Subject: Pallet transfer car for brewery dispatch halls

Hello,

We equip dispatch halls for breweries. We need a driverless, rail-guided transfer car with two decks side by side, two EUR pallets (1200 x 800 mm) on each. It takes pallets from fixed chain lanes on one side of an aisle and hands them over at a dock on the other. We expect to order 30 a year.

A pallet weighs up to 1000 kg, so 2000 kg a deck, and stands up to 1900 mm high. The lanes lie 1210 mm apart, and pallets cross with their 800 mm side in the running direction. Pallets cross 575 mm above the floor. Lane chains begin 1000 mm from the aisle's centre line and dock chains 1300 mm. While the car travels, at least 150 mm must stay free in front of the dock.

Travel speed is 1.5 m/s, and pallets move at 0.2 m/s. The first aisle needs 4.5 m of travel within 11 m of floor, end stops included. Stopping must be good to 10 mm. The car may be 3500 mm long and must weigh under 2 t empty, because our hall crane lifts it in. Plan for a million pallets in ten years.

The floor is flat but often damp, with film scraps about. People step into the aisle, so the car must stop before it reaches them; EN 619 applies.

The hall supplies 400 V, 25 A from a festoon. Its leading trolley runs 3620 mm up, 900 mm to the lane side of the centre line. A range laser looks along the aisle 2330 mm up, 545 mm to the lane side.

We aim at a works cost of 60,000 euros. The builder is a conveyor maker with sheet metal, welding, machining, joinery, painting and assembly shops, and the usual outside founders, forgers, moulders, hardeners and platers.

Regards,
Project purchasing

# The design

**What the hall asks of the car**

I take 1570 kg for the empty car, so 5570 kg loaded, or 13.7 kN on each of four wheels. The load cases that size the parts are:

- Accelerating and braking on a damp rail.
- Half a pallet on the far tip of whatever bridges the dock gap: 500 × 9.81 = 4.9 kN.
- A run into the end stops.

**Reaching a dock 1300 mm away**

| Choice | Taken | Alternative, and why it loses |
|---|---|---|
| Dock gap | flaps with short chains, folded up to travel | A fixed deck of the same reach ends 1263 mm out and leaves 37 mm, not 150 |
| Conveying | two chain strands a deck | The pallet's bottom boards lie across its path and would drop between rollers |
| Driven wheels | all four | One driven axle slips, as worked out below |
| Side beams | folded 8 mm plate, about 25 kg/m | A rolled 300 mm channel weighs 46 kg/m |

With the flaps up the car reaches 1101 mm toward the dock and leaves 199 mm free.

The decks sit 1210 mm apart and their main strands 890 mm. The chassis is 2660 x 1600 mm, with a 1440 mm gauge and a 2100 mm wheelbase.

**Grip on a damp rail**

Suppose only one axle drives and only the far deck is loaded. The driven axle carries 785 + 0.212 × 2000 = 1209 kg of 3570 kg. Stopping at 0.7 m/s² then needs a friction of 0.7 × 3570 / (1209 × 9.81) = 0.21, too much for damp steel. With both axles driven and braking equally, the lighter one needs half of that, 0.11. Should it start to slide, the common inverter keeps its wheels turning and the heavier axle takes the rest, so a friction of 0.08 still stops the car.

Each axle therefore has a 2.2 kW gearmotor on one wheel's axle and a spacer shaft to the opposite wheel. Together they give 2800 N rated. Rolling at 1 % takes about 550 N, which leaves 2250 / 5570 = 0.4 m/s². One inverter feeds both motors. At rated torque a fully loaded car would reach only about 1.4 m/s before the slow-down magnet on a 4.5 m run, so I set the inverter to allow 40 % more while the car speeds up. Should the stronger guards still to come bring the empty car to 2 t, (1.4 × 2800 − 590) / 6000 = 0.55 m/s² still gives 1.5 m/s in 2.05 m, of 2.58 m there.

The wheels are 200 mm in diameter. Only the lane-side pair has flanges, so an error in the gauge cannot bind the car.

**Stopping for people and at the rail's end**

- **People:** 0.3 s of reaction and the 0.7 m/s² ramp take 0.45 + 1.61 = 2.06 m. A laser scanner at each end sees 3 m.
- **Slow-down:** a magnet 2400 mm before the buffers starts a watched ramp. If the brakes must do it, they give 2 × 20 × 10 / 0.1 = 4000 N and need about 2.0 m.
- **Limit:** a second magnet 200 mm before the buffers stops the car from 0.3 m/s in 0.15 m.
- **Buffers:** the loaded car at full speed brings ½ × 5570 × 1.5² = 6.3 kJ, or 3.1 kJ for each of two hydraulic buffers rated 4 kJ. Their 200 mm stroke keeps the end zones short.

**Moving 2 t on two chains**

At a friction of 0.25, 2000 kg needs 4.9 kN. On a 69 mm pitch radius that is 339 N·m, against 480 N·m rated from a 1.5 kW gearmotor. The drive wraps each chain from below in the deck's middle, which leaves both ends free for pallets.

At the motor's peak of 720 N·m the tail sprocket takes 10.4 kN. Plates on both sides hold it, and a tension screw stands at each.

**Flaps that carry half a pallet**

The tip load gives 4.9 kN × 0.323 m = 1.58 kN·m. I let one cheek take all of it:

- Its heel bears 125 mm below the shaft: 1.58 / 0.125 = 12.7 kN.
- Its bearing takes √(12.7² + 4.9²) = 13.6 kN, of 15.3 kN static.

Without more support the 35 mm head shaft would span 966 mm over the strand plates, and a little more between its bearings' middles: 13.6 × 166 × 800 / 966 = 1.9 kN·m, or at least 440 MPa. A bearing pedestal beside every cheek cuts the span to about 290 mm and the moment to 13.6 × 82 × 208 / 290 = 0.8 kN·m, or 190 MPa, under half the yield of bright C45. The heels meet stop screws, which also level the tips.

One actuator swings both flaps through a tie bar. Its arm is 95 mm at both ends of the 60° swing, so 2500 N gives 237 N·m. The flaps, about 80 kg with their centre within 200 mm of the shaft, need up to 157 N·m. The actuator uses 110 mm of its 125 mm stroke.

**Guards for 1900 mm loads**

Loads reach 2475 mm above the floor. The guards stand 2710 mm high, with two overhead ties between them. The panels are 2510 mm apart, which leaves about 50 mm at the outer end of each pallet. Wings at 15° lead loads in from the lanes.

**How thirty a year are made**

At this number and cost, patterns and moulds do not pay. Laser-cut plate and sawn tube do, with drives, bearings, chains and electrics bought.

| Pieces | Material | Process and what it asks |
|---|---|---|
| Side beams, deck strands | S235, 8 mm | laser and folding; inner radius 10, reliefs at flange ends |
| End beams, cross members | S355 tube | sawn and drilled |
| Pedestals, flap cheeks, wheel boxes | S355 plate | laser; wheel boxes faced and bored after welding |
| Guards | S235 tube, plywood | sawn and welded; routed panels |
| Wheels, axles | 42CrMo4 | turned and ground; wheels induction hardened |
| Shafts, sprockets, housings | C45 | bright bar or turned |
| Chain strips | HDPE, PE 1000 grade | routed; slots let them grow with heat |
| Rail scrapers | acetal | laser; set 2 mm over the rail against film |

**Supply and cables**

A mast on the far guard tows the festoon trolley and carries the inlet. The cabinet hangs outside that guard. Trunking runs across both ends and along the car under the decks. The switches and station sensors have plugs, and no cable runs inside a closed beam.

**Building and servicing it**

1. Anchor the rails and stops.
2. Lower the welded chassis onto the wheel sets. Shim and align them, then ream their dowels.
3. Fit the trunking, rest blocks, actuator and flap sensors while the chassis is open from above.
4. Build each deck with its flap on a bench, bolt it to the side beams, and join the flaps with the tie bar.
5. Fit the guards, ties, panels, mast, cabinet, scanners and remaining sensors, and lay the cables.

For a wheel or bearing, the scrapers come off, and one end is jacked 230 mm and set on stands under the side beams. With the jacks away and the gearbox's lug unbolted, the wheel set rolls out along the rails. A travel gearmotor comes off once its lug and the nip guard over it are unbolted and the spacer shaft and its hub are out of the way. Four lugs take the crane's slings. On so stiff a frame two of them may carry the whole car, so at the 2 t limit each must hold 2000 × 9.81 / 2 = 9.8 kN, and their welds have to be worked out for that and the slings' slope.

**Check against the brief**

The model below still lacks the chain guards and stronger end guards I call for; both hold up its release, as do the sum for the lifting lugs and the strength sums and grip measurement still open below.

| Target | Verdict |
|---|---|
| 30 a year | met: no piece made in the shop needs a mould or a pattern |
| Four pallets, 2000 kg a deck | drive met: 339 of 480 N·m; the bending of strands, side beams and axles has to be worked out, then tested loaded |
| 1900 mm loads | met: 2135 mm under the ties |
| 1210 mm pitch, 575 mm level | met: 1210 and 574.6 mm |
| Lane chains at 1000 mm | met: the car ends at 971 mm (tow arm), at deck level at 940 mm |
| Dock at 1300 mm, 150 mm free | met: lowered chain ends at 1263 mm; 199 mm free |
| 1.5 m/s and 0.2 m/s | met by calculation: with 40 % over rated torque a fully loaded car reaches 1.5 m/s in 2.05 m, before the slow-down magnet on a 4.5 m run; 0.2 m/s met: 17 × 25.4 × 28 / 60 = 202 mm/s at 28 rpm |
| 4.5 m travel in 11 m | met: 5.07 m between limits, in 9.84 m |
| 10 mm stopping | to be tested |
| 3500 mm long | met: 3116 mm |
| Under 2 t empty | open: the 1570 kg estimate leaves 430 kg for the guards still to come, whose weight has to be worked out; weigh the first car |
| A million pallets | not shown: the fatigue of the pedestal welds and the head shafts' keyways has to be worked out, then tested, with strain gauges at the pedestal welds |
| Stops for people, EN 619 | stops to be tested on site; EN 619 not met while chain nips are open |
| Damp floor with film scraps | grip met only if a damp rail gives the 0.08 assumed, which has to be measured: 0.7 / 9.81 = 0.07 needed; scrapers to be tested with film; rust protection for the bare shafts and wheels and the electrics' sealing still to be specified |
| 400 V, 25 A | met: speeding up, the travel motors draw about 1.4 × 9.4 = 13 A and the 24 V supply about 2 A; the decks' 6.8 A flows only at rest |
| Festoon and laser positions | met: the tow arm lies 3622 mm up and spans 618 to 968 mm to the lane side; the reflector's middle is 2330 mm up, 545 mm to that side |
| 60,000 euros | not costed; served by plate and tube parts, bought drives and one travel inverter |

Trade-offs I accept, save the two that must change and the skid, which stays open:

- The cheek bearing has only 12 % in hand, and the tail idler 20 % (10.4 of 12.5 kN).
- The deck chains run open and oiled. Only the wrap drives are covered. A hand can be drawn in at the head, tail and flap-tip sprockets, so these need fixed guards too; their clearance to passing pallets, the swinging flaps and the dock has to be worked out.
- A wheel set passes the side beams with 6 mm to spare.
- If power fails at speed, an empty car may skid. At a friction of 0.08 it stops in 0.45 + 1.5² / (2 × 0.08 × 9.81) = 1.9 m, inside the scanner's 2.4 m field; whether sliding wheels keep that grip on a damp rail must be measured before release.
- A full-speed run into the buffers would throw the loads at the guards, which are not proven for it. Posts, rails, feet and ties must be sized for 4000 × 1.5² / (2 × 0.2) = 22.5 kN, the buffers' peak above it and the blow of loads that first slide 50 mm, then proven by test; this will add weight.

design.py (build123d, millimetres) builds the pieces and their assembly, and ends with product, the parts list, where each made piece names the folder of its shop programs. Part 1 of 6:

FILE: design.py
"""Rail-guided twin-deck pallet transfer car. X along the rails, Y along the chains; the flaps are on the -Y side, the lanes on the +Y side."""
import math

from build123d import *


BOTH = (1, -1)
X, Y, Z = Vector(1, 0, 0), Vector(0, 1, 0), Vector(0, 0, 1)
CLEAR = {4: 4.5, 5: 5.5, 6: 6.6, 8: 9, 10: 11, 12: 13.5, 16: 17.5}  # ISO 273 clearance holes
PLATE, PLATE_R = 8, 10  # folded structural plate and its inner radius
SHEET = 3  # hoods and brackets, folded at a radius of one thickness
RELIEF, LEAD_IN = 10, 0.8
RIVET_D, RIVET_L, RIVET_NECK = 11, 14, 5  # M8 blind rivet nuts in the guards' tubes, as set
VENT_HOLE, DRAIN = 3.5, 9  # in tubes that are welded shut, and in those that are plated

# Track
GAUGE = 1440
RAIL_W, RAIL_H, RAIL_R = 50, 20, 3
RAIL_L, SHORT_RAIL_L, RAIL_GAP = 6000, 1300, 1  # a short aisle: one stock length, and a cut one butted to each end
ANCHOR_X, SHORT_ANCHOR_X = range(-2920, 2921, 730), (-570, 0, 570)
STOP_X = 4100  # the head of an end stop's buffer
RAM_HEAD, RAM_D, RAM_STROKE, RAM_GUIDE = (60, 20), 40, 200, 60  # the hydraulic buffers
DAMPER_D, DAMPER_END, DAMPER_FLANGE, DAMPER_BOLTS = 80, 520, (130, 15), 100  # from the head
STOP_T, STOP_PLATE, STOP_BASE_X, STOP_BASE_W = 20, (150, 240), (420, 820), 250
STOP_ANCHORS = [(x, y) for x in (460, 780) for y in (-90, 90)]  # M16, bonded in the slab
STOP = [(0, 0), (250, 0), (250, 20), (30, 230, 10), (0, 230)]  # the rib behind the buffer
SLOW_AHEAD, LIMIT_AHEAD = 2400, 200
MAGNET_T, MAGNET_PLATE, MAGNET_ANCHORS = 20, (170, 70, 12), 130  # they lie between the rails, 15 under the switches and 69 under the scan plane
AISLE_POST, AISLE_POST_TOP, AISLE_FOOT, AISLE_ANCHORS = (4400, -1700), 1400, (200, 10), 150  # one beyond each end, over 500 clear of the car on either side
AISLE_STATION_Z, AISLE_SCREWS = 1250, 150

# Chassis
HALF_L, HALF_W = 1320, 800
BEAM_Z, BEAM_H, BEAM_FLANGE = 35, 305, 60
BEAM_TOP, WEB_Y = BEAM_Z + BEAM_H, HALF_W - PLATE
LOW_FLANGE_L = 1830  # stops short of the wheel boxes, with a bend relief in the web at each end
END_X, END_TOP = 1330, 275  # outer and upper face of an end beam
END_TUBE = (150, 200, 10, 12)  # width, height, wall, corner radius
END_MID = Vector(END_X - END_TUBE[0] / 2, 0, END_TOP - END_TUBE[1] / 2)
CROSS_TOP = 290
OUTER_X, OUTER_TUBE = 890, (80, 40, 5, 8)
INNER_X, INNER_TUBE = 300, (60, 120, 5, 8)
CORNER_T, CORNER_Y = 15, 600
CORNER_X = (OUTER_X + OUTER_TUBE[0] / 2, END_X - END_TUBE[0])
BEARER_TUBE = (60, 60, 4, 6)
CABLE_HOLE, GROMMET_L = 20, 12  # an M12 plug passes
VENT_PLUGS, TOP_PLUG = (615, 230), (1315, -160)  # screws in an end beam's face and top
EARTH_AT, GUARD_EARTH_Z, LUG_SHEET = (280, 215), 780, 1.5
JACK_PAD, JACK_PAD_Y, JACK_SEAT_D = (80, 12), 500, 30
LIFT_Y, LIFT_T, LIFT_HOLE = 640, 12, (24, 38)  # lugs for shackles, on the outer cross members
LIFT_LUG = [(-28, 0), (28, 0), (26, 64, 24), (-26, 64, 24)]

# Wheel sets; sizes across a wheel count from its middle, outward
WHEEL_X, WHEEL_R = 1050, 100
AXLE_Z = RAIL_H + WHEEL_R
AXLE_D, SEAT_D, COLLAR_D = 50, 50.02, 58  # seat: 50 m6 for the 6210 bearings and the wheel
HUB_W, RIM_W, TREAD_W, FLANGE_R = 39, 37, 26, 110  # half widths, and the guide flanges' radius
WHEEL_BEARING = (50, 90, 20)  # ISO 15 size 6210
BOX_L, BOX_IN, BOX_T, BOX_LID_T, BOX_STOCK = 230, 40, 12, 14, 15  # the housings' seats and the lid are faced after welding
BOX_SEAT_D, BOX_CLAMPS = 148, [(-90, 90), (90, 90), (-90, -10), (90, -10)]  # holes that hold the box on the mill
SHIM, SHIM_T = (170, 100), 2  # a pack of 0.2, 0.5 and 1 that brings all four wheels down, drawn as one
BOX_TOP = END_TOP - CORNER_T - SHIM_T
BOX_LID_W = (-88, BOX_IN + BOX_STOCK)
BOX_BOLTS = [(x, w) for x in (-40, 40) for w in (-5, -68)]
DOWEL, BOX_DOWELS = (8, 30), [(x, -5) for x in (-70, 70)]  # reamed through corner plate and lid once the wheels are set to 0.5 mm in a metre
DOWEL_GRIP = 0.01  # m6 in H7
SPIGOT_D, HOUSING_D, HOUSING_T, HOUSING_PCD = 100, 144, 13, 122
HOUSING_SINK = (14.5, 8.5)  # counterbores: a wheel set passes between the side beams with 6 to spare at each
HOUSING_BOLTS = [(sx * HOUSING_PCD / 8 ** 0.5, sy * HOUSING_PCD / 8 ** 0.5) for sx in BOTH for sy in BOTH]
SEAT_W = HUB_W + WHEEL_BEARING[2]
AXLE_END, COLLAR_END, DRIVE_END = 66, -110, -385
AXLE_CLIP = (SEAT_W + 0.1, 47, 2.15)  # DIN 471 groove for a 50 shaft: place, diameter, width
AXLE_KEY = (14, 9, 5.5, 63)  # DIN 6885: width, height, depth in the shaft, length
AXLE_KEYS = (0, -190, -347)  # wheel, gearbox, spacer shaft
TRAVEL_HUB, TRAVEL_BOX, TRAVEL_SCREW = 195, (8, 160), 184  # along the hollow shaft, from the axle's collar
TRAVEL_Y = -GAUGE / 2 - COLLAR_END
ARM_T, TRAVEL_EYE, ARM_BUSH = 12, 140, (30, 3)  # torque arms; a travel gearbox's passes under the trunking as it slides off its axle. The bush: diameter, and how far it stands out
LUG_Y = TRAVEL_BOX[1] + ARM_T + ARM_BUSH[1]
LUG_FOOT_T, LUG_FOOT_Y, LUG_FOOT_Z = 10, (-8, 62), (-90, 2)  # bolted to the end beam; from the torque arm's bolt
LUG_BOLTS, LUG_SLOT, LUG_ROOT = [(38, -68), (38, -20)], 8, END_X - END_TUBE[0] - WHEEL_X  # its slots take up what the welded chassis is out
SPACER_HUB, SPACER_D = 75, 74


def wheel_profile(tread):
    """Radius and width, round the whole section."""
    face = [(AXLE_D / 2, HUB_W - 1), (AXLE_D / 2 + 1, HUB_W), (31, HUB_W), (35, RIM_W)] + tread
    return face + [(r, -w) for r, w in reversed(face)]


PLAIN_WHEEL = wheel_profile([(WHEEL_R - 2, RIM_W), (WHEEL_R, RIM_W - 2)])
FLANGED_WHEEL = wheel_profile([(FLANGE_R - 2, RIM_W), (FLANGE_R, RIM_W - 2), (FLANGE_R, TREAD_W + 2), (WHEEL_R, TREAD_W)])
HOUSING_NOSE, HOUSING_FLOOR = HUB_W - BOX_IN - BOX_T, SEAT_W - BOX_IN - BOX_T + 0.5
HOUSING_BORE = [(WHEEL_BEARING[1] / 2 + 0.8, HOUSING_NOSE), (WHEEL_BEARING[1] / 2, HOUSING_NOSE + 0.8), (WHEEL_BEARING[1] / 2, HOUSING_FLOOR), (40, HOUSING_FLOOR), (40, HOUSING_T)]
HOUSING_SKIN = [(SPIGOT_D / 2 - 0.82, HOUSING_NOSE), (SPIGOT_D / 2 - 0.02, HOUSING_NOSE + 0.8), (SPIGOT_D / 2 - 0.02, 0), (HOUSING_D / 2, 0), (HOUSING_D / 2, HOUSING_T - 1), (HOUSING_D / 2 - 1, HOUSING_T)]
AXLE_SEAT = [(SEAT_D / 2 - 1, AXLE_END), (SEAT_D / 2, AXLE_END - 1), (SEAT_D / 2, -SEAT_W), (COLLAR_D / 2, -SEAT_W)]
DRIVE_TAIL = [(COLLAR_D / 2, COLLAR_END), (AXLE_D / 2 - 0.01, COLLAR_END), (AXLE_D / 2 - 0.01, DRIVE_END + 1), (AXLE_D / 2 - 1.01, DRIVE_END)]

# Chain ISO 606 16B-1 with straight side plates
PITCH, ROLLER_D, CHAIN_INSIDE, LINK_H, LINK_T = 25.4, 15.88, 17, 21, (4, 3.2)
TOOTH_W, SEAT_R, SEAT_ANGLE = 16.2, 8.1, 120
TEETH, IDLER_TEETH = 17, 12
PITCH_R = {z: PITCH / 2 / math.sin(math.pi / z) for z in (TEETH, IDLER_TEETH)}
TIP_R = {TEETH: 74.5, IDLER_TEETH: 54}

# Decks; x counts from a deck's middle
DECK_X, STRAND_X, CHAIN_GAP = 605, 445, 30  # gap: from a chain's middle to the plate that carries it
WEB_X = STRAND_X + CHAIN_GAP
HEAD = (-880, 495)
CHAIN_Z = HEAD[1] + PITCH_R[TEETH]
DECK_TOP = CHAIN_Z + LINK_H / 2
TAIL = (839, CHAIN_Z - PITCH_R[IDLER_TEETH])  # 158 pitches
DRIVE = (-50, 365)
RETURN_Z = TAIL[1] - PITCH_R[IDLER_TEETH]
WRAPS = [(DRIVE[0] + dy, RETURN_Z - PITCH_R[IDLER_TEETH]) for dy in (-135, 135)]
DECK_WHEELS = [(*HEAD, TEETH, 1), (*WRAPS[0], IDLER_TEETH, -1), (*DRIVE, TEETH, 1), (*WRAPS[1], IDLER_TEETH, -1), (*TAIL, IDLER_TEETH, 1)]
STRIP_W, STRIP_T, STRIP_SINK, STRIP_SLIDE, STRIP_LEAD = 40, 15, 9, 10, 5
RIDGE_W, RIDGE_H = 16, 3  # stands between the chain's inner plates and carries its rollers
STRIP_BORES = ((10.5, STRIP_SINK), (6.2, STRIP_T))  # for a shoulder screw
CARRY_Y, CARRY_L, CARRY_SCREWS = -10, 1560, (-720, -360, 0, 360, 720)
RETURN_Y, RETURN_L, RETURN_SCREWS = 485, 300, (-100, 100)
COVE_W, COVE_H, COVE_R, HAUNCH_R = 30, 16, 15, 60  # the return shelf's bend reliefs, which run out in wide curves
CARRY_SEAT, RETURN_SEAT = CHAIN_Z - ROLLER_D / 2 - STRIP_T, RETURN_Z - ROLLER_D / 2 - STRIP_T
SHELF_W = 2 * CHAIN_GAP
LEG, LEG_Y, LEG_BOLT, LEG_FOOT, LEG_KNEE = (725, 820), 760, 45, 62, 366
SHAFT_D, SHAFT_END, SHAFT_GAP, LEVER_END, SHAFT_HOLE = 35, 530, 1, 598, 45
SHAFT_FIT = 34.96  # 35 f7
SHAFT_KEY, GEAR_KEY = (10, 8, 5, 40), (10, 8, 5, 90)  # DIN 6885
HUB_D, HUB_L, HUB_SCREW = 60, 37, 24  # from the middle of the teeth
COUPLING_L, COUPLING_KEY = 100, 27
UNIT_BOLTS, UNIT_T, UNIT_SCREW = 130, 14, 40  # oval flange bearing FYTB 35 TF
UNIT_DOWEL, UNIT_DOWELS = (10, 22), [(x, -13) for x in (-50, 50)]  # reamed through housing and plate once the shaft is aligned
STUD_SEAT, STUD_D, STUD_BASE_D, STUD_L, IDLER_W = 21, 19.98, 36, 44, 18
STUD = [(STUD_BASE_D / 2, 0), (STUD_BASE_D / 2, STUD_SEAT - 4), (14, STUD_SEAT), (STUD_D / 2, STUD_SEAT), (STUD_D / 2, STUD_L - 1), (STUD_D / 2 - 1, STUD_L)]
STUD_CLIP = (STUD_SEAT + IDLER_W + 0.1, 19, 1.3)  # DIN 471 groove for a 20 shaft
STUD_THREAD, STUD_DRILL = 21, 27
TAKE_UP = (-5, 41)  # the tail sprocket's slot: 2 % of the chain, and more than a pair of links
JACK_Y, JACK_BLOCK, JACK_OUT, JACK_BOLTS, JACK_L = 800, (20, 25, 60), 11, 40, 90  # a tension screw outside each cheek
TAIL_NOSE = [(940, 555, 20), (940, 480, 20)]  # covers the chain with the take-up run out
TAIL_CHEEK = [(610, 555, 8), *TAIL_NOSE, (880, 470, 20), (745, 470, 20), (610, 515, 8)]  # welded to the shelf's edge: the tail sprocket is held on both sides
RIB_Y, RIB_LOW, RIB_CLIP = 750, 484, 12  # closes web, shelf and cheek to a box, over the returning chain
TAIL_BORE, TAIL_COLLAR, TAIL_BOLT_L = 12.5, (30, 16), 130  # one M12 clamps collars, cheeks, bushes and the bearing's ring
BUSH_L = CHAIN_GAP - 0.5
TAIL_BUSH = [*STUD[:4], (STUD_D / 2, BUSH_L - 1), (STUD_D / 2 - 1, BUSH_L)]
TIE_Y, TIE_Z, TIE_TUBE, TIE_BOLTS, TIE_FLANGE = (-730, 250), 501, (60, 30, 4, 6), 90, (120, 44)
LEG_TIE = (785, 410)  # braces the legs at the lane end, 30 under the returning chain
TIES = [*((y, TIE_Z) for y in TIE_Y), LEG_TIE]
GEAR_X, GEAR_HALF, GEAR_SCREW, GEAR_EYE, LUG_T = -250, 60, 71, (150, TIE_Z), 12
LUG_H, LUG_GRIP, LUG_PLAY = 60, 50, 0.4  # the torque arm's lug forks over its tie, and is welded on three of its walls
MOTOR_RISE = 75
EYE_X, EYE_SCREWS, EYE_T = 285, 25, 20
COVER_T, COVER_GAP, COVER_TOP, COVER_SCREWS, COVER_SCREW_Z = 2, 50, 145, (-105, 0, 105), 75  # from the drive shaft
COVER_SPACER = (16, 3)  # tube and its wall
COVER = [(-240, 20, 5), (-155, -65, 5), (155, -65, 5), (240, 20, 5)]
NIP_GAP, NIP_SCREWS, NIP_SLOT = 70, [(-40, 120), (40, 120)], 41  # the guard on the inner side of each wrap drive
NIP_GUARD = [(110, -88), (200, 0, 10), (200, 165, 10)]  # one half, from the drive shaft
NOSE = [(-965, 465, 15), (-965, 525, 15), (-925, 555, 15)]  # of each plate that carries the head shaft
PEDESTAL_T, PEDESTAL_PLAY = 10, 0.5  # its bearing holds the head shaft beside a flap's cheek; the play lies under the side beam's flange
PEDESTAL_X = OUTER_X - OUTER_TUBE[0] / 2 - PEDESTAL_T - DECK_X  # a deck's outer pedestal lies against the outer cross member

# Flaps; y and z count from the head shaft, with the flaps let down
FLAP_SWING = 60  # down to level
FLAP_X = 355
CHEEK_X = FLAP_X - CHAIN_GAP - PLATE
TIP = (-323, TAIL[1] - HEAD[1])  # 40 pitches
TIP_TAKE_UP = (-7, 1)  # slot for the tip sprocket's stud
TIP_HOLE = (11, (-315, 48))
FLAP_WHEELS = [(0, 0, TEETH, 1), (*TIP, IDLER_TEETH, 1)]
REST_FLOOR, REST_T, REST_W, REST_GROOVE, REST_X = 12, 25, 140, 50, 305
REST_Z, REST_BOLTS = (90, 425), (110, 205, 280)
HEEL_ARM, STOP_OUT, STOP_SCREW_L = 125, 20, 50  # a stop screw in each rest block sets its cheek's height; a sixth of a turn moves the tip 0.75
HEEL_Y, HEEL_LOW, CHEEK_LOW, SHAFT_SLOT = -HALF_W - REST_FLOOR - STOP_OUT - HEAD[0], -HEEL_ARM - 12, -105, 40
HEEL_X = CHEEK_X + PLATE / 2 - REST_X
HEEL = [(-20, CHEEK_LOW, 20), (25, HEEL_LOW, 8), (HEEL_Y, HEEL_LOW, 4), (HEEL_Y, -72, 20)]
CHEEK = [(-60, 55, 5), (-340, 75, 6), (-348, -55, 8), (-265, -90, 20), (-150, CHEEK_LOW), *HEEL, (82, -25, 10), (82, 25, 10), (55, 55, 10)]
FLAP_TUBE, FLAP_TUBE_AT, FLAP_TUBE_TILT = (80, 40, 3, 6), (-290, -47), -22
BAR_Y, BAR, TIE_BAR_T, BAR_BOLTS = -125, (40, 20), 30, (-270, 0, 270)
GUIDE_T, GUIDE_BOLTS, GUIDE_SPACER_D = 15, [(-130, 10), (-235, 20)], 30
GUIDE = [(-62, 61, 3), (-275, 61, 3), (-275, -26, 3), (-62, -53, 3)]
GUIDE_GAP = CHAIN_GAP - GUIDE_T / 2
ROLLER_X, ROLLER_AT = 798, (-75, -155)
LEVER_X, LEVER_T, LEVER_PIN, LEVER_BORE, LEVER_BOLTS = 20, 12, (55, -95), 39, (-85, -55)
BUSH_GRIP = 0.06  # interference of the lever's bush
FLAG, FLAG_W, FLAG_END = (70, 37), 16, 80  # the lever's finger, which the flap sensors see
LEVER = [(-145, -102, 5), (-145, -40, 10), (-22, FLAG[1] + FLAG_W / 2, 40), (FLAG_END, FLAG[1] + FLAG_W / 2, 4), (FLAG_END, FLAG[1] - FLAG_W / 2, 4),
         (45, FLAG[1] - FLAG_W / 2, 8), (45, -30, 20), (88, -98, 20), (52, -124, 20), (-5, -70, 30), (-100, -102, 10)]
SENSOR_D, SENSOR_L, SENSOR_GAP, SENSOR_NUT = 12, 70, 2, 6  # M12 x 1 inductive sensors
STAND_X, STAND_T, STAND_FOOT, STAND_SCREWS = -15, 5, 62, (32, 55)  # their bracket on the side beam, between the decks
STAND_Y, STAND = (-780, -742), [(-742, 420, 20), (-792, 550, 10), (-830, 550, 10), (-830, 435, 10), (-780, 385, 20)]
ANCHOR_PIN, FORK_W, PIN_D, PIN_L = (-460, 400), 36, 11.95, 42  # the actuator's fixed end
PIN = [(8.5, 3), (9, 2.5), (9, 0), (PIN_D / 2, 0), (PIN_D / 2, 1 - PIN_L), (PIN_D / 2 - 1, -PIN_L)]
PIN_CLIP = (-FORK_W - 1.55, 10, 1.25)  # DIN 6799

# Guards, given for the +X end
POST_X, POST_Y, GUARD_TOP = 1295, 660, 2710
GUARD_TUBE = (50, 40, 5, 8)
GUARD_IN, GUARD_OUT = POST_X - GUARD_TUBE[0] / 2, POST_X + GUARD_TUBE[0] / 2
RAIL_Z = range(690, 2691, 500)
GUARD_MID = RAIL_Z[2]
FOOT_T, FOOT_X, FOOT_W, FOOT_BOLT_X, FOOT_BOLT_Y = 12, (1130, END_X), 110, (1152, 1240), 35
FOOT_TOP = END_TOP + FOOT_T
GUSSET = [(0, 0), (-135, 0), (-135, 10), (-25, 210, 5), (0, 210)]
PLUG_T, PLUG_DEPTH = 3, 11
PANEL_T, PANEL_W, PANEL_H = 15, 1380, 1018  # two boards an end, meeting behind the middle rail
PANEL_BEVEL = (22, 6)  # runs on from the wing, so that a load meets no step
PANEL_ROWS, PANEL_SCREWS = (50, 500, 1000), (-440, -150, 150, 440)  # rows count from the middle rail
WING_ANGLE, WING_RAIL_L, WING_W, WING_GAP = 15, 170, 210, 6
WING_RAIL_SCREW, WING_POST_SCREWS = 50, (-960, -500, 0, 500, 960)
LANE_BEAM_Z, LANE_EYE_Y = 686, (150, 130)  # the overhang beam meets a pallet's cross boards, which have no gap; its place along the near and the far wing
EYE_WINDOW, EYE_HOLE, LANE_EYE_SCREWS = 30, 18, (-24, -44)  # notches in the wing panels, and the holes in the far wing's lowest rail
LANE_EYES = [(y, s * (LANE_BEAM_Z - GUARD_MID)) for y, s in zip(LANE_EYE_Y, BOTH)]
EYE_BACK = (LANE_EYE_Y[1] + round(GUARD_TUBE[0] * math.tan(math.radians(WING_ANGLE))), RAIL_Z[0] - LANE_BEAM_Z)  # on that rail's outer face
CORNER_STOP, CORNER_STOP_SCREWS = (-5, 1400), 68  # the stop button on the near wing's edge: across the post, and height
TOP_TIE_Y, TOP_TIE = 618, (40, 50, 3, 6)
TIE_PLATE_T, TIE_PLATE_Y, TIE_PLATE_BOLTS = 5, 500, (525, 600)
MAST_TUBE, MAST_TOP, MAST_BOLT_Z = (60, 60, 5, 8), 3300, (2945, 3165)
MAST_AT = (-GUARD_IN - MAST_TUBE[0] / 2, POST_Y - GUARD_TUBE[1] / 2 + MAST_TUBE[1] / 2)
EXTENSION_TUBE = (45, 45, 5, 8)
EXTENSION_Y = MAST_TUBE[2] - (MAST_TUBE[1] - EXTENSION_TUBE[1]) / 2  # its bolts draw it against one wall of the mast
FEED_D, CLIP_Z, CLIP_Y, CLIP_OUT, CLIP_T = 18, (2330, 2800, 3220), -10, 22, 2  # the feed cable, and its clips on the mast
EXTENSION_Z, TOW_Y, INLET_Z, INLET_SCREWS = (2900, 3600), (-50, 300), 3520, 130
BEARER_Y, BEARER_BAR = 360, (80, 10)
APRON_X, APRON_Z, APRON_SLOPE, APRON_L, APRON_LIP, APRON_THREAD = -1610, 998, 12, 640, 120, 12  # the cover over the cables under the cabinet
APRON_BACK, APRON_SCREW_Z = [(5 - GUARD_OUT, 996), (5 - GUARD_OUT, 735), (-1358, 700), (-1358, 400)], (750, 950)  # its sides' open edge
BEACON_Y, BEACON_SCREWS, BEACON_STEM, BEACON_D, BEACON_LENS = 540, 80, (45, 52), 76, (80, 140)  # on the far guard's top rail

# Fittings
BUFFER, BUFFER_AT, BUFFER_FOOT = (70, 60, 35), (725, 185), 5
SCRAPER_W, SCRAPER_T, HOLDER_T, SCRAPER_Z, SCRAPER_SCREWS = 70, 8, 20, 110, 36
HOOD_X, HOOD_W, HOOD_SCREW_X, HOOD_SCREWS, HOOD_PAD = (1260, 1480), 170, 1287, 84, (50, 25, 130)
SCANNER_W, SCANNER_Z, SCANNER_PLATE_T, SCANNER_SCREWS, SCANNER_BOLTS = 102, 175, 5, 73, 140  # body and two M5 in its back, after the SICK S300
SCANNER_GLAND, SCANNER_CABLE = (50, 78), (73.5, 289)  # on its system plug; the cable leaves the duct under the hood
REFLECTOR_Y, REFLECTOR_Z, REFLECTOR_HOOD, REFLECTOR, REFLECTOR_AT = (410, 678), (2170, 2445), 80, (190, 180, 6), (545, 2330)
REFLECTOR_POST_Z, REFLECTOR_RAIL, TAPE_T = (2260, 2400), (PANEL_SCREWS[-1], RAIL_Z[3]), 1
LANE_X, LANE_TOP, LANE_BOLTS, LANE_SENSOR_X, LANE_CABLE_Z = (-20, 135), 235, [(115, 205), (95, 150)], 50, 214
LANE_OUT = 40
SWITCH_X, SWITCH_Z, SWITCH_SCREWS, SWITCH, SWITCH_T = 1290, 215, 60, (42, 88), 28
SWITCH_CABLE_Z, PLUG_D, LENS = 300, 15, (22, 1)  # an angled M12 plug on each switch and station sensor
LIMIT_Y, SLOW_Y = 230, 110  # the magnetic switches hang under the end beams, each over a track of its own
ROD_Z, ROD_D, ROD_L, ROD_BLOCK, ROD_BOLTS, BEAM_Y = 652, 16, 195, (36, 25, 80), (-25, -50), -825
DUCT_X, DUCT, DUCT_L, DUCT_SCREW_Y, LID_SEAM = 1230, (50, 50), 1120, 250, 330
RUN_Y, RUN, RUN_LID_START = 350, (80, 40), -1085  # the lid leaves the far end open for the cables
RUN_WINDOWS, RUN_DROPS = (-750, -285, 85, 460, 875), ((-830, -680), (-555, -470), (745, 830))  # cable openings in the lid and the floor
DUCT_T, LID_T = 1.5, 1
RUN_L = 2 * DUCT_X - DUCT[0]
HUB_Y, HUB_H, HUB_SCREWS, HUB_PORTS = 130, 25, 130, range(-77, 78, 22)

# Control cabinet on the far guard; seen at its door, x runs right, y up and z out of its back
CABINET_Z, CABINET, WALL = 1500, (800, 1000, 280), 2
CABINET_BOLT_Y, BOARD, BOARD_Z, BOARD_BOLTS = 470, (690, 900, 3), 17, (325, 430)
BOARD_TOP, DIN_H, BOARD_EARTH = BOARD_Z + BOARD[2], 7.5, (40, -400)
DIN_RAILS = {"Top DIN rail": (0, 330, 600), "Control DIN rail": (-140, -140, 340), "Terminal DIN rail": (-140, -330, 340)}  # middle and length
MODULES = {  # on the DIN rails: width, height, depth, rail, places
    "Main breaker": (54, 90, 70, "Top DIN rail", (-240,)),
    "Power supply": (70, 125, 125, "Top DIN rail", (-150,)),
    "Contactor": (45, 85, 95, "Top DIN rail", (-50, 10)),
    "Motor breaker": (45, 97, 90, "Top DIN rail", (80, 168, 270)),
    "Brake breaker": (36, 90, 70, "Top DIN rail", (124,)),
    "Logic controller": (130, 100, 75, "Control DIN rail", (-215,)),
    "Safety controller": (68, 100, 115, "Control DIN rail", (-100,)),
    "Brake relay block": (36, 80, 80, "Control DIN rail", (-40,)),
    "Actuator driver": (23, 100, 90, "Control DIN rail", (-3,)),
    "Terminal strip": (280, 55, 45, "Terminal DIN rail", (-140,))}
INVERTER_Y, INVERTER_H = 60, 220
INVERTERS = {"Travel inverter": (100, 170, (270,)), "Deck inverter": (73, 160, (50, 155))}  # width, depth, places
BUTTON_AT, ISOLATOR_AT, ISOLATOR_SCREWS, VENT_Y, VENT_Z, VENT = (-100, 150), (330, 150), 130, 330, 140, 176
STATION_AT, STATION_SCREWS = (70, 150), 130
ROOF = {"Braking resistor": (60, 240), "Data link": (-250, 90), "Safety radio": (-132, 90)}  # place, screw spacing
ROOF_Z, LOCK_AT, HINGE_Y, DOOR_T, FOOT_PLATE = 150, (-386, 300), 350, 20, 4
EARTH_BOSS, WALL_HOLE, WALL_BUSH = (14, 10), 20, (16, 8)  # the bush lines a hole in the cabinet's wall: bore and length
DOOR_EARTH, BODY_EARTH, RESISTOR_EARTH = (300, -400, CABINET[2] + 8), (200, -472, WALL + EARTH_BOSS[1]), (120, 38, FOOT_PLATE + EARTH_BOSS[1])
RESISTOR_GUARD, RESISTOR_CORE, RESISTOR_RISE = (210, 100, 90, 1.5), (170, 60, 40), 24
GLANDS = {"Large gland": (25, 14), "Gland": (20, 11), "Small gland": (16, 8)}  # thread, cable
OUTLETS = {  # gland, y in the car, z in the cabinet
    "travel motor": ("Large gland", -378, 50), "encoder": ("Small gland", -364, 90), "actuator": ("Gland", -352, 130),
    "near deck": ("Gland", -338, 170), "far deck": ("Gland", -324, 210), "flap side eye": ("Small gland", -250, 60),
    "far dock sensor": ("Small gland", 322, 50), "far scanner": ("Small gland", 376, 90), "sensor hub": ("Gland", 335, 130),
    "near scanner": ("Small gland", 350, 170), "near dock sensor": ("Small gland", 362, 210), "lane side eye": ("Small gland", 240, 60),
    "earth": ("Small gland", EARTH_AT[0], 240), "guard earth": ("Small gland", 200, 130), "near encoder": ("Small gland", 376, 50), "beacon": ("Small gland", 350, 72),
    "near hub": ("Gland", 356, 245), "far limit": ("Small gland", -LIMIT_Y, 110), "slow-down": ("Small gland", -SLOW_Y, 110), "resistor earth": ("Small gland", -350, 112)}
ROOF_OUTLETS = ("beacon", "resistor earth")  # the rest are in the floor

# Load: EUR pallets to EN 13698-1 with eight layers of can trays
PALLET, PALLET_BOARD, PALLET_X, PALLET_Y = (1200, 800, 144), 22, 607, (-390, 420)
LAYERS, LAYER_H, TRAY_H, CANS, CAN_LID = 8, 162, 60, (18, 12), (54, 4)
PAYLOAD = 2000  # kg a deck; each of its two pallets of half-litre cans weighs 930


# Features that many pieces share

def at(point, normal):
    return Plane(Vector(point), z_dir=normal).location


def holes(d, depth, normal, points):
    """Holes that start at points on a face with that outward normal."""
    with Locations(*[at(p, normal) for p in points]):
        Cylinder(d / 2, depth, align=(Align.CENTER, Align.CENTER, Align.MAX), mode=Mode.SUBTRACT)


def sunk(d, mouth, depth, normal, points):
    """Holes that open at 90 degrees to a wider mouth."""
    holes(d, depth, normal, points)
    with Locations(*[at(p, -normal) for p in points]):
        Cone(mouth / 2, d / 2, (mouth - d) / 2, align=(Align.CENTER, Align.CENTER, Align.MIN), mode=Mode.SUBTRACT)


def countersunk(m, depth, normal, points, head=2.24):
    """Clearance holes for ISO 10642 screws."""
    sunk(CLEAR[m], head * m, depth, normal, points)


def boss(d, length, normal, points):
    with Locations(*[at(p, normal) for p in points]):
        Cylinder(d / 2, length, align=(Align.CENTER, Align.CENTER, Align.MIN))


def block(xs, ys, zs, mode=Mode.ADD):
    with Locations((sum(xs) / 2, sum(ys) / 2, sum(zs) / 2)):
        Box(*(abs(b - a) for a, b in (xs, ys, zs)), mode=mode)


def span(size, middle=0):
    return middle - size / 2, middle + size / 2


def outline(points):
    """A closed sketch through the points; a third number rounds that corner."""
    with BuildSketch() as sketch:
        Polygon(*[p[:2] for p in points], align=None)
        for p in points:
            if len(p) == 3:
                fillet(sketch.vertices().sort_by_distance((*p[:2], 0))[0], p[2])
    return sketch.sketch


def hollow(w, h, wall, r):
    """The section of a rectangular tube."""
    with BuildSketch() as sketch:
        RectangleRounded(w, h, r)
        RectangleRounded(w - 2 * wall, h - 2 * wall, r - wall, mode=Mode.SUBTRACT)
    return sketch.sketch


ACROSS = {"X": Plane.YZ, "Y": Plane((0, 0, 0), x_dir=X, z_dir=Y), "Z": Plane.XY}


def tube(section, axis, start, end):
    """A length of rectangular tube; along X or Y, the section's height stands upright."""
    extrude(ACROSS[axis].offset(start) * hollow(*section), end - start, dir=ACROSS[axis].z_dir)


def flange(middle, side, out, length, t, r, reach):
    """A flange folded toward side. middle lies on the sheet's hollow face where the bend starts, and out is the way the sheet ran on."""
    with BuildSketch() as section:
        with Locations((r, 0)):
            Circle(r + t)
            Circle(r, mode=Mode.SUBTRACT)
            Rectangle(r + t, r + t, align=(Align.MAX, Align.MIN), mode=Mode.INTERSECT)
        with Locations((r, r)):
            Rectangle(reach - r, t, align=(Align.MIN, Align.MIN))
    extrude(Plane(middle, x_dir=side, z_dir=side.cross(out)) * section.sketch, length / 2, both=True)


def relief(edge, way, tangent, deeper):
    """Corners of a bend relief beside the flange's edge, from the start of the bend on."""
    return [(edge, tangent), (edge, tangent + deeper * RELIEF, 4), (edge + way * RELIEF, tangent + deeper * RELIEF, 4)]


def turned(profile):
    """A solid of revolution about Z through (radius, z) points."""
    revolve(Plane.XZ * outline(profile), Axis.Z)


def shaft(profile):
    turned([(0, profile[0][1]), *profile, (0, profile[-1][1])])


def groove(z, d, width):
    with BuildSketch() as ring:
        Circle(d)
        Circle(d / 2, mode=Mode.SUBTRACT)
    extrude(Plane.XY.offset(z) * ring.sketch, width, dir=Z, mode=Mode.SUBTRACT)


def keyways(key, d, places):
    """Closed keyways on the +X side of a shaft along Z."""
    with BuildSketch() as slots:
        with Locations(*[(0, z) for z in places]):
            SlotOverall(key[3], key[0], rotation=90)
    extrude(Plane.YZ.offset(d / 2 - key[2]) * slots.sketch, key[1], dir=X, mode=Mode.SUBTRACT)


def keyway_top(key, d):
    return d / 2 - key[2] + key[1] + 0.3


def hub_keyway(key, d, zs):
    block((0, keyway_top(key, d)), span(key[0]), zs, Mode.SUBTRACT)


def tooth_gap(teeth):
    """One side of the gap that lies on +X: where the roller's seat ends, and where the flank has left the blank."""
    a = math.radians(SEAT_ANGLE / 2)
    x, y = PITCH_R[teeth] - SEAT_R * math.cos(a), SEAT_R * math.sin(a)
    return (x, y), (x + 12 * math.sin(a), y + 12 * math.cos(a))


def cut_teeth(teeth):
    (x0, y0), (x1, y1) = tooth_gap(teeth)
    with BuildSketch() as gap:
        with BuildLine():
            ThreePointArc((x0, y0), (PITCH_R[teeth] - SEAT_R, 0), (x0, -y0))
            Polyline((x0, -y0), (x1, -y1), (x1 + 5, 0), (x1, y1), (x0, y0))
        make_face()
    with BuildSketch() as gaps:
        with PolarLocations(0, teeth):
            add(gap.sketch)
    extrude(gaps.sketch, TOOTH_W, both=True, mode=Mode.SUBTRACT)


def chain_run(wheels, first):
    """The pins of a chain round wheels (y, z, teeth, 1 for anticlockwise), with a pin at the angle first on the first wheel; and each wheel's angle of a gap."""
    count, radii = len(wheels), [PITCH_R[w[2]] * w[3] for w in wheels]
    steps = [math.tau / w[2] for w in wheels]
    headings, straights = [], []
    for k, a in enumerate(wheels):
        b, rise = wheels[(k + 1) % count], radii[(k + 1) % count] - radii[k]
        far = math.hypot(b[0] - a[0], b[1] - a[1])
        headings.append(math.atan2(b[1] - a[1], b[0] - a[0]) - math.asin(rise / far))
        straights.append(math.sqrt(far ** 2 - rise ** 2))
    arcs = [(headings[k] - headings[k - 1]) * wheels[k][3] % math.tau / steps[k] for k in range(count)]
    links = 2 * round((sum(arcs) + sum(straights) / PITCH) / 2)
    pitch = sum(straights) / (links - sum(arcs))
    pins, angles = [], []
    s = (math.radians(first) - headings[-1] + math.pi / 2) / steps[0] % 1
    for k, (y, z, teeth, turn) in enumerate(wheels):
        start, h = headings[k - 1] - turn * math.pi / 2, headings[k]
        angles.append(math.degrees(start + turn * s * steps[k]))
        while s < arcs[k]:
            a = start + turn * s * steps[k]
            pins.append((y + PITCH_R[teeth] * math.cos(a), z + PITCH_R[teeth] * math.sin(a)))
            s += 1
        s -= arcs[k]
        while s < straights[k] / pitch:
            pins.append((y + radii[k] * math.sin(h) + s * pitch * math.cos(h), z - radii[k] * math.cos(h) + s * pitch * math.sin(h)))
            s += 1
        s -= straights[k] / pitch
    return pins[:links], angles


HEAD_ANGLE = 90  # keyways up
DECK_PINS, DECK_ANGLES = chain_run(DECK_WHEELS, HEAD_ANGLE)
FLAP_PINS, FLAP_ANGLES = chain_run(FLAP_WHEELS, HEAD_ANGLE + FLAP_SWING)


# Track

def flat_rail(length, anchors):
    with BuildPart() as rail:
        with BuildSketch(Plane.YZ):
            RectangleRounded(RAIL_W, RAIL_H, RAIL_R)
        extrude(amount=length / 2, both=True)
        countersunk(10, RAIL_H, Z, [(x, 0, RAIL_H / 2) for x in anchors])
    return rail.part


def make_rail():
    return flat_rail(RAIL_L, ANCHOR_X)


def make_short_rail():
    return flat_rail(SHORT_RAIL_L, SHORT_ANCHOR_X)


DAMPER_HOLES = [(x, y) for x in span(DAMPER_BOLTS) for y in span(DAMPER_BOLTS)]


def make_end_stop():
    with BuildPart() as stop:
        extrude(Plane.XZ * outline(STOP), STOP_T / 2, both=True)
    return stop.part


def make_stop_base():
    """Anchored to the floor beyond the rail's end; x counts from the buffer's head."""
    with BuildPart() as base:
        block(STOP_BASE_X, span(STOP_BASE_W), (0, STOP_T))
        fillet(base.edges().filter_by(Axis.Z), 15)
        holes(CLEAR[16], STOP_T, Z, [(x, y, STOP_T) for x, y in STOP_ANCHORS])
    return base.part


def make_buffer_plate():
    """Its origin lies on the buffer's axis."""
    wide, high = STOP_PLATE
    low = STOP_T - BUFFER_AT[1]
    with BuildPart() as plate:
        block(span(wide), (low, low + high), (-STOP_T, 0))
        fillet(plate.edges().filter_by(Axis.Z).group_by(Axis.Y)[-1], 15)
        holes(12, STOP_T, Z, [(x, y, 0) for x, y in DAMPER_HOLES])
    return plate.part


def make_magnet_plate():
    """Anchored flat to the floor between the rails."""
    long, wide, thick = MAGNET_PLATE
    with BuildPart() as plate:
        with BuildSketch():
            RectangleRounded(long, wide, 15)
        extrude(amount=thick)
        holes(5, thick, Z, [(x, 0, thick) for x in span(SWITCH_SCREWS)])
        countersunk(10, thick, Z, [(x, 0, thick) for x in span(MAGNET_ANCHORS)])
    return plate.part


def make_aisle_post():
    """Carries a stop and reset station on its side away from the track."""
    with BuildPart() as post:
        tube(BEARER_TUBE, "Z", AISLE_FOOT[1], AISLE_POST_TOP)
        holes(5, BEARER_TUBE[2], -Y, [(0, -BEARER_TUBE[1] / 2, z) for z in span(AISLE_SCREWS, AISLE_STATION_Z)])
    return post.part


def make_aisle_post_foot():
    side, thick = AISLE_FOOT
    with BuildPart() as foot:
        with BuildSketch():
            RectangleRounded(side, side, 15)
        extrude(amount=thick)
        holes(CLEAR[12], thick, Z, [(x, y, thick) for x in span(AISLE_ANCHORS) for y in span(AISLE_ANCHORS)])
    return foot.part


# Chassis

LEG_BOLT_X = [d * DECK_X + s * (WEB_X + LEG_BOLT) for d in BOTH for s in BOTH]
REST_AT = [d * DECK_X + s * REST_X for d in BOTH for s in BOTH]
STAND_HOLES = [(STAND_X + x, sum(STAND_Y) / 2) for x in STAND_SCREWS]
FOOT_BOLTS = [(x, POST_Y + s * FOOT_BOLT_Y) for x in FOOT_BOLT_X for s in BOTH]
SCRAPER_HOLES = [(e * GAUGE / 2 + s * SCRAPER_SCREWS / 2, SCRAPER_Z) for e in BOTH for s in BOTH]


def side_beam(sensors):
    """A folded channel, open to +Y, with its web's outer face at y = 0."""
    low, high, end = BEAM_Z + PLATE + PLATE_R, BEAM_TOP - PLATE - PLATE_R, LOW_FLANGE_L / 2
    half = [*relief(end, 1, low, 1), (end + RELIEF, BEAM_Z, 3), (HALF_L, BEAM_Z, 3), (HALF_L, high)]
    extrude(Plane.XZ * outline(half + [(-p[0], *p[1:]) for p in reversed(half)]), PLATE, dir=Y)
    flange((0, PLATE, high), Y, Z, 2 * HALF_L, PLATE, PLATE_R, BEAM_FLANGE - PLATE)
    flange((0, PLATE, low), Y, -Z, LOW_FLANGE_L, PLATE, PLATE_R, BEAM_FLANGE - PLATE)
    holes(CLEAR[12], PLATE, Z, [(x, HALF_W - LEG_Y, BEAM_TOP) for x in LEG_BOLT_X])
    holes(5, PLATE, -Y, [(x, 0, z) for x in sensors for z in span(SWITCH_SCREWS, SWITCH_Z)])
    holes(CABLE_HOLE, PLATE, -Y, [(x, 0, SWITCH_CABLE_Z) for x in sensors])


def make_lane_side_beam():
    with BuildPart() as beam:
        side_beam([DECK_X, -DECK_X])
    return beam.part


def make_flap_side_beam():
    with BuildPart() as beam:
        side_beam([SWITCH_X, -SWITCH_X])
        holes(8, PLATE, -Y, [(x, 0, z) for x in REST_AT for z in REST_BOLTS])
        holes(8, PLATE, -Y, [(x, 0, z) for x, z in LANE_BOLTS])
        holes(6, PLATE, Z, [(x, HALF_W + y, BEAM_TOP) for x, y in STAND_HOLES])
        holes(CABLE_HOLE, PLATE, -Y, [(LANE_SENSOR_X, 0, LANE_CABLE_Z)])
    return beam.part


def make_end_beam():
    w, h, wall, _ = END_TUBE
    top = lambda points: [(x - END_MID.X, y, h / 2) for x, y in points]
    face = lambda points: [(w / 2, y, z - END_MID.Z) for y, z in points]
    with BuildPart() as beam:
        tube(END_TUBE, "Y", -WEB_Y, WEB_Y)
        holes(10, wall, Z, top((x, s * y) for x, y in FOOT_BOLTS[2:] for s in BOTH))
        holes(8, wall, Z, top((HOOD_SCREW_X, y) for y in span(HOOD_SCREWS)))
        holes(5, wall, Z, top((DUCT_X, s * DUCT_SCREW_Y) for s in BOTH))
        holes(5, wall, Z, top([TOP_PLUG]))
        holes(10, wall, X, face((s * BUFFER_AT[0], BUFFER_AT[1]) for s in BOTH))
        holes(8, wall, X, face([*SCRAPER_HOLES, *((y, SCANNER_Z) for y in span(SCANNER_BOLTS))]))
        holes(8, wall, X, face((s * VENT_PLUGS[0], VENT_PLUGS[1]) for s in BOTH))
        holes(6, wall, -X, [(-w / 2, -EARTH_AT[0], EARTH_AT[1] - END_MID.Z)])  # earth stud
        holes(10, wall, -X, [(-w / 2, -TRAVEL_Y - LUG_Y - y, AXLE_Z + TRAVEL_EYE + z - END_MID.Z) for y, z in LUG_BOLTS])
        holes(5, wall, -Z, [(x, y, -h / 2) for x in span(SWITCH_SCREWS) for y in (LIMIT_Y, SLOW_Y)])
    return beam.part


def make_outer_cross_member():
    with BuildPart() as member:
        tube(OUTER_TUBE, "Y", -WEB_Y, WEB_Y)
        holes(5, OUTER_TUBE[2], Z, [(0, s * RUN_Y, OUTER_TUBE[1] / 2) for s in BOTH])
    return member.part


def make_inner_cross_member():
    with BuildPart() as member:
        tube(INNER_TUBE, "Y", -WEB_Y, WEB_Y)
        holes(5, INNER_TUBE[2], Z, [(0, y, INNER_TUBE[1] / 2) for y in (RUN_Y, -RUN_Y, *span(HUB_SCREWS, HUB_Y))])
    return member.part


def make_corner_plate():
    """Carries a wheel box and half of a guard's foot; its origin lies over the wheel."""
    with BuildPart() as plate:
        block([x - WHEEL_X for x in CORNER_X], (CORNER_Y - GAUGE / 2, WEB_Y - GAUGE / 2), span(CORNER_T))
        holes(CLEAR[12], CORNER_T, Z, [(x, w, CORNER_T / 2) for x, w in BOX_BOLTS])
        holes(DOWEL[0], CORNER_T, Z, [(x, w, CORNER_T / 2) for x, w in BOX_DOWELS])
        holes(10, CORNER_T, Z, [(x - WHEEL_X, y - GAUGE / 2, CORNER_T / 2) for x, y in FOOT_BOLTS[:2]])
    return plate.part

def make_head_pedestal():
    """Stands on the side beam's top flange behind a rest block; 6 mm fillets on both sides weld it to both faces of that flange and to the web. The head shaft drops into its slot."""
    under, over, tip, low = BEAM_TOP - PLATE - PEDESTAL_PLAY, BEAM_TOP, BEAM_FLANGE - HALF_W + 2, BEAM_Z + 25
    shelf, back, throat = TIE_Z - TIE_TUBE[1] / 2 - 8, -630, 3 - HALF_W
    with BuildPart() as pedestal:
        with BuildSketch(Plane.YZ):
            add(outline([*NOSE, (-835, NOSE[-1][1], 15), (-785, 525, 15), (-770, shelf, 10), (-700, shelf, 20), (back, 400, 30), (back, 300, 30), (tip, low, 10),
                         (-WEB_Y, low), (-WEB_Y, under - 14), (14 - WEB_Y, under), (tip, under), (tip, over), (throat, over), (throat, 432, 10), (-830, 448, 15), (-925, 448, 15)]))
            with Locations((HEAD[0], HEAD[1] + SHAFT_SLOT)):
                SlotCenterToCenter(2 * SHAFT_SLOT, SHAFT_SLOT, rotation=90, mode=Mode.SUBTRACT)
        extrude(amount=PEDESTAL_T / 2, both=True)
        holes(CLEAR[12], PEDESTAL_T, X, [(PEDESTAL_T / 2, y, HEAD[1]) for y in span(UNIT_BOLTS, HEAD[0])])
        holes(UNIT_DOWEL[0], PEDESTAL_T, X, [(PEDESTAL_T / 2, HEAD[0] + y, HEAD[1] + z) for y, z in UNIT_DOWELS])
    return pedestal.part


def make_actuator_bearer():
    with BuildPart() as bearer:
        tube(BEARER_TUBE, "X", *span(2 * INNER_X - INNER_TUBE[0]))
        holes(VENT_HOLE, BEARER_TUBE[2], -Z, [(0, 0, -BEARER_TUBE[1] / 2)])
    return bearer.part


def make_actuator_lug():
    foot = CROSS_TOP - ANCHOR_PIN[1]
    with BuildPart() as lug:
        extrude(Plane.YZ * outline([(-24, foot), (24, foot), (18, 18, 14), (-18, 18, 14)]), LEVER_T / 2, both=True)
        sunk(12, 12 + 2 * LEAD_IN, LEVER_T, X, [(LEVER_T / 2, 0, 0)])  # reamed H7
    return lug.part


def make_travel_lug():
    """Takes the travel gearbox's torque arm; its origin is the bolt. With its foot unbolted, the gearbox slides off its axle."""
    root, (low, high) = LUG_FOOT_T - LUG_ROOT, LUG_FOOT_Z
    with BuildPart() as lug:
        extrude(Plane.XZ * outline([(root, low + 8), (root, high - 8), (-10, 22, 20), (22, 22, 15), (22, -30, 15)]), ARM_T, dir=Y)
        holes(12, ARM_T, -Y, [(0, 0, 0)])
    return lug.part


def make_travel_lug_foot():
    with BuildPart() as foot:
        with BuildSketch(Plane.YZ):
            with Locations((sum(LUG_FOOT_Y) / 2, sum(LUG_FOOT_Z) / 2)):
                RectangleRounded(LUG_FOOT_Y[1] - LUG_FOOT_Y[0], LUG_FOOT_Z[1] - LUG_FOOT_Z[0], 5)
            with Locations(*LUG_BOLTS):
                SlotCenterToCenter(LUG_SLOT, CLEAR[10], mode=Mode.SUBTRACT)
        extrude(amount=LUG_FOOT_T)
    return foot.part


def make_jack_pad():
    """Its hole keeps a jack's head from slipping."""
    side, thick = JACK_PAD
    with BuildPart() as pad:
        with BuildSketch():
            RectangleRounded(side, side, 10)
            Circle(JACK_SEAT_D / 2, mode=Mode.SUBTRACT)
        extrude(amount=thick)
    return pad.part


def make_lifting_lug():
    d, high = LIFT_HOLE
    with BuildPart() as lug:
        extrude(Plane.XZ * outline(LIFT_LUG), LIFT_T / 2, both=True)
        holes(d, LIFT_T, Y, [(0, LIFT_T / 2, high)])
    return lug.part


# Wheel sets

def make_wheel_box_cheek():
    with BuildPart() as cheek:
        high, low = BOX_TOP - BOX_LID_T - AXLE_Z, BEAM_Z - AXLE_Z
        half = [(60, low, 10), (BOX_L / 2, -30, 10), (BOX_L / 2, high)]
        extrude(outline(half + [(-p[0], *p[1:]) for p in reversed(half)]), BOX_STOCK, dir=Z)
        holes(BOX_SEAT_D, BOX_STOCK - BOX_T, Z, [(0, 0, BOX_STOCK)])
        holes(CLEAR[6], BOX_STOCK, -Z, [(x, y, 0) for x, y in BOX_CLAMPS])
        sunk(SPIGOT_D, SPIGOT_D + 2 * LEAD_IN, BOX_T, Z, [(0, 0, BOX_T)])
        holes(8, BOX_T, Z, [(x, y, BOX_T) for x, y in HOUSING_BOLTS])
    return cheek.part


def make_wheel_box_lid():
    with BuildPart() as lid:
        block(span(BOX_L), BOX_LID_W, (-BOX_LID_T, 0))
        fillet(lid.edges().filter_by(Axis.Z).group_by(Axis.Y)[0], 10)
        holes(12, BOX_LID_T, Z, [(x, w, 0) for x, w in BOX_BOLTS])
        holes(DOWEL[0], BOX_LID_T, Z, [(x, w, 0) for x, w in BOX_DOWELS])
    return lid.part


def make_wheel_shim():
    with BuildPart() as shim:
        with BuildSketch():
            with Locations((0, (BOX_BOLTS[0][1] + BOX_BOLTS[1][1]) / 2)):
                RectangleRounded(*SHIM, 5)
        extrude(amount=SHIM_T)
        holes(CLEAR[12], SHIM_T, -Z, [(x, w, 0) for x, w in BOX_BOLTS])
        holes(CLEAR[10], SHIM_T, -Z, [(x, w, 0) for x, w in BOX_DOWELS])
    return shim.part


def make_flanged_wheel():
    with BuildPart() as wheel:
        turned(FLANGED_WHEEL)
        hub_keyway(AXLE_KEY, AXLE_D, (-HUB_W, HUB_W))
    return wheel.part


def make_plain_wheel():
    with BuildPart() as wheel:
        turned(PLAIN_WHEEL)
        hub_keyway(AXLE_KEY, AXLE_D, (-HUB_W, HUB_W))
    return wheel.part


def make_bearing_housing():
    with BuildPart() as housing:
        turned(HOUSING_BORE + HOUSING_SKIN[::-1])
        for d, depth in ((CLEAR[8], HOUSING_T), HOUSING_SINK):
            holes(d, depth, Z, [(x, y, HOUSING_T) for x, y in HOUSING_BOLTS])
    return housing.part


def make_drive_axle():
    with BuildPart() as axle:
        shaft(AXLE_SEAT + DRIVE_TAIL)
        groove(*AXLE_CLIP)
        keyways(AXLE_KEY, AXLE_D, AXLE_KEYS)
    return axle.part


# Decks

UNIT_HOLES = [(y + dy, z) for y, z in (HEAD, DRIVE) for dy in span(UNIT_BOLTS)]
DOWEL_HOLES = [(y + dy, z + dz) for y, z in (HEAD, DRIVE) for dy, dz in UNIT_DOWELS]
TIE_HOLES = [(y + dy, z) for y, z in TIES for dy in span(TIE_BOLTS)]
JACK_HOLES = [(JACK_Y, z) for z in span(JACK_BOLTS, TAIL[1])]
COVER_HOLES = [(DRIVE[0] + y, DRIVE[1] + COVER_SCREW_Z) for y in COVER_SCREWS]
NIP_HOLES = [(DRIVE[0] + y, DRIVE[1] + z) for y, z in NIP_SCREWS]
STRIP_HOLES = [(CARRY_Y + y, CARRY_SEAT) for y in CARRY_SCREWS] + [(RETURN_Y + y, RETURN_SEAT) for y in RETURN_SCREWS]


def take_up_cuts():
    """The slot for the tail's bolt and the threads for a take-up block, in a plate that lies from x = 0 on."""
    with BuildSketch() as slot:
        with Locations((TAIL[0] + sum(TAKE_UP) / 2, TAIL[1])):
            SlotCenterToCenter(TAKE_UP[1] - TAKE_UP[0], CLEAR[12])
    extrude(Plane.YZ * slot.sketch, PLATE, dir=X, mode=Mode.SUBTRACT)
    holes(8, PLATE, X, [(PLATE, y, z) for y, z in JACK_HOLES])


def make_right_strand():
    """The web's inner face lies at x = 0: two shelves for the chain are folded in, two feet out."""
    carry, back, foot = CARRY_SEAT - PLATE - PLATE_R, RETURN_SEAT + PLATE_R, BEAM_TOP + PLATE + PLATE_R
    (c0, c1), (r0, r1), (l0, l1) = span(CARRY_L, CARRY_Y), span(RETURN_L, RETURN_Y), LEG
    edge, belly, cove = RETURN_SEAT - PLATE, 305, back + COVE_H
    web = [*NOSE, (c0 - RELIEF, 555, 8), *relief(c0, -1, carry, -1)[::-1],
           *relief(c1, 1, carry, -1), (c1 + RELIEF, 555, 8), *TAIL_NOSE, (l1, LEG_KNEE, 10), (l1, foot), (l0, foot),
           (l0, cove, HAUNCH_R), (r1, cove, COVE_R), (r1, back), (r0, back), (r0, cove, COVE_R), (r0 - COVE_W, cove, HAUNCH_R),
           (DRIVE[0] + 240, edge, 10), (DRIVE[0] + 145, belly, 15), (DRIVE[0] - 145, belly, 15), (DRIVE[0] - 240, edge, 10),
           (35 - l0, edge, 15), (-l0, 400, 15), (-l0, foot), (-l1, foot), (-l1, 400, 10), (-830, edge, 15), (-925, edge, 15)]
    with BuildPart() as strand:
        extrude(Plane.YZ * outline(web), PLATE, dir=X)
        flange((0, CARRY_Y, carry), -X, Z, CARRY_L, PLATE, PLATE_R, SHELF_W)
        flange((0, RETURN_Y, back), -X, -Z, RETURN_L, PLATE, PLATE_R, SHELF_W)
        for s in BOTH:
            flange((PLATE, s * (l0 + l1) / 2, foot), X, -Z, l1 - l0, PLATE, PLATE_R, LEG_FOOT)
        take_up_cuts()
        for d, points in ((SHAFT_HOLE, (HEAD, DRIVE)), (CLEAR[12], UNIT_HOLES + WRAPS), (UNIT_DOWEL[0], DOWEL_HOLES), (CLEAR[8], TIE_HOLES), (8, COVER_HOLES + NIP_HOLES)):
            holes(d, PLATE, X, [(PLATE, y, z) for y, z in points])
        holes(5, PLATE, Z, [(-CHAIN_GAP, y, z) for y, z in STRIP_HOLES])
        holes(CLEAR[12], PLATE, Z, [(LEG_BOLT, s * LEG_Y, BEAM_TOP + PLATE) for s in BOTH])
    return strand.part


def make_left_strand():
    right = make_right_strand()
    with BuildPart() as strand:
        mirror(right, Plane.YZ)
    return strand.part


def make_tail_cheek():
    with BuildPart() as cheek:
        extrude(Plane.YZ * outline(TAIL_CHEEK), PLATE, dir=X)
        take_up_cuts()
    return cheek.part


def make_tail_rib():
    """Its origin lies under the chain; the upper corners are cut back for the shelf's bend and for the weld."""
    top = CARRY_SEAT - PLATE
    half = [(CHAIN_GAP, RIB_LOW), (CHAIN_GAP, top - RIB_CLIP), (CHAIN_GAP - RIB_CLIP, top)]
    with BuildPart() as rib:
        extrude(Plane.XZ * outline(half + [(-x, z) for x, z in reversed(half)]), PLATE / 2, both=True)
    return rib.part


def make_tail_bush():
    """Two of them carry a tail sprocket between the cheeks."""
    with BuildPart() as bush:
        turned([(TAIL_BORE / 2, 0), *TAIL_BUSH, (TAIL_BORE / 2, BUSH_L)])
    return bush.part


def make_take_up_collar():
    """A tension screw bears on its rim."""
    d, length = TAIL_COLLAR
    with BuildPart() as collar:
        boss(d, length, Z, [(0, 0, 0)])
        holes(TAIL_BORE, length, -Z, [(0, 0, 0)])
    return collar.part
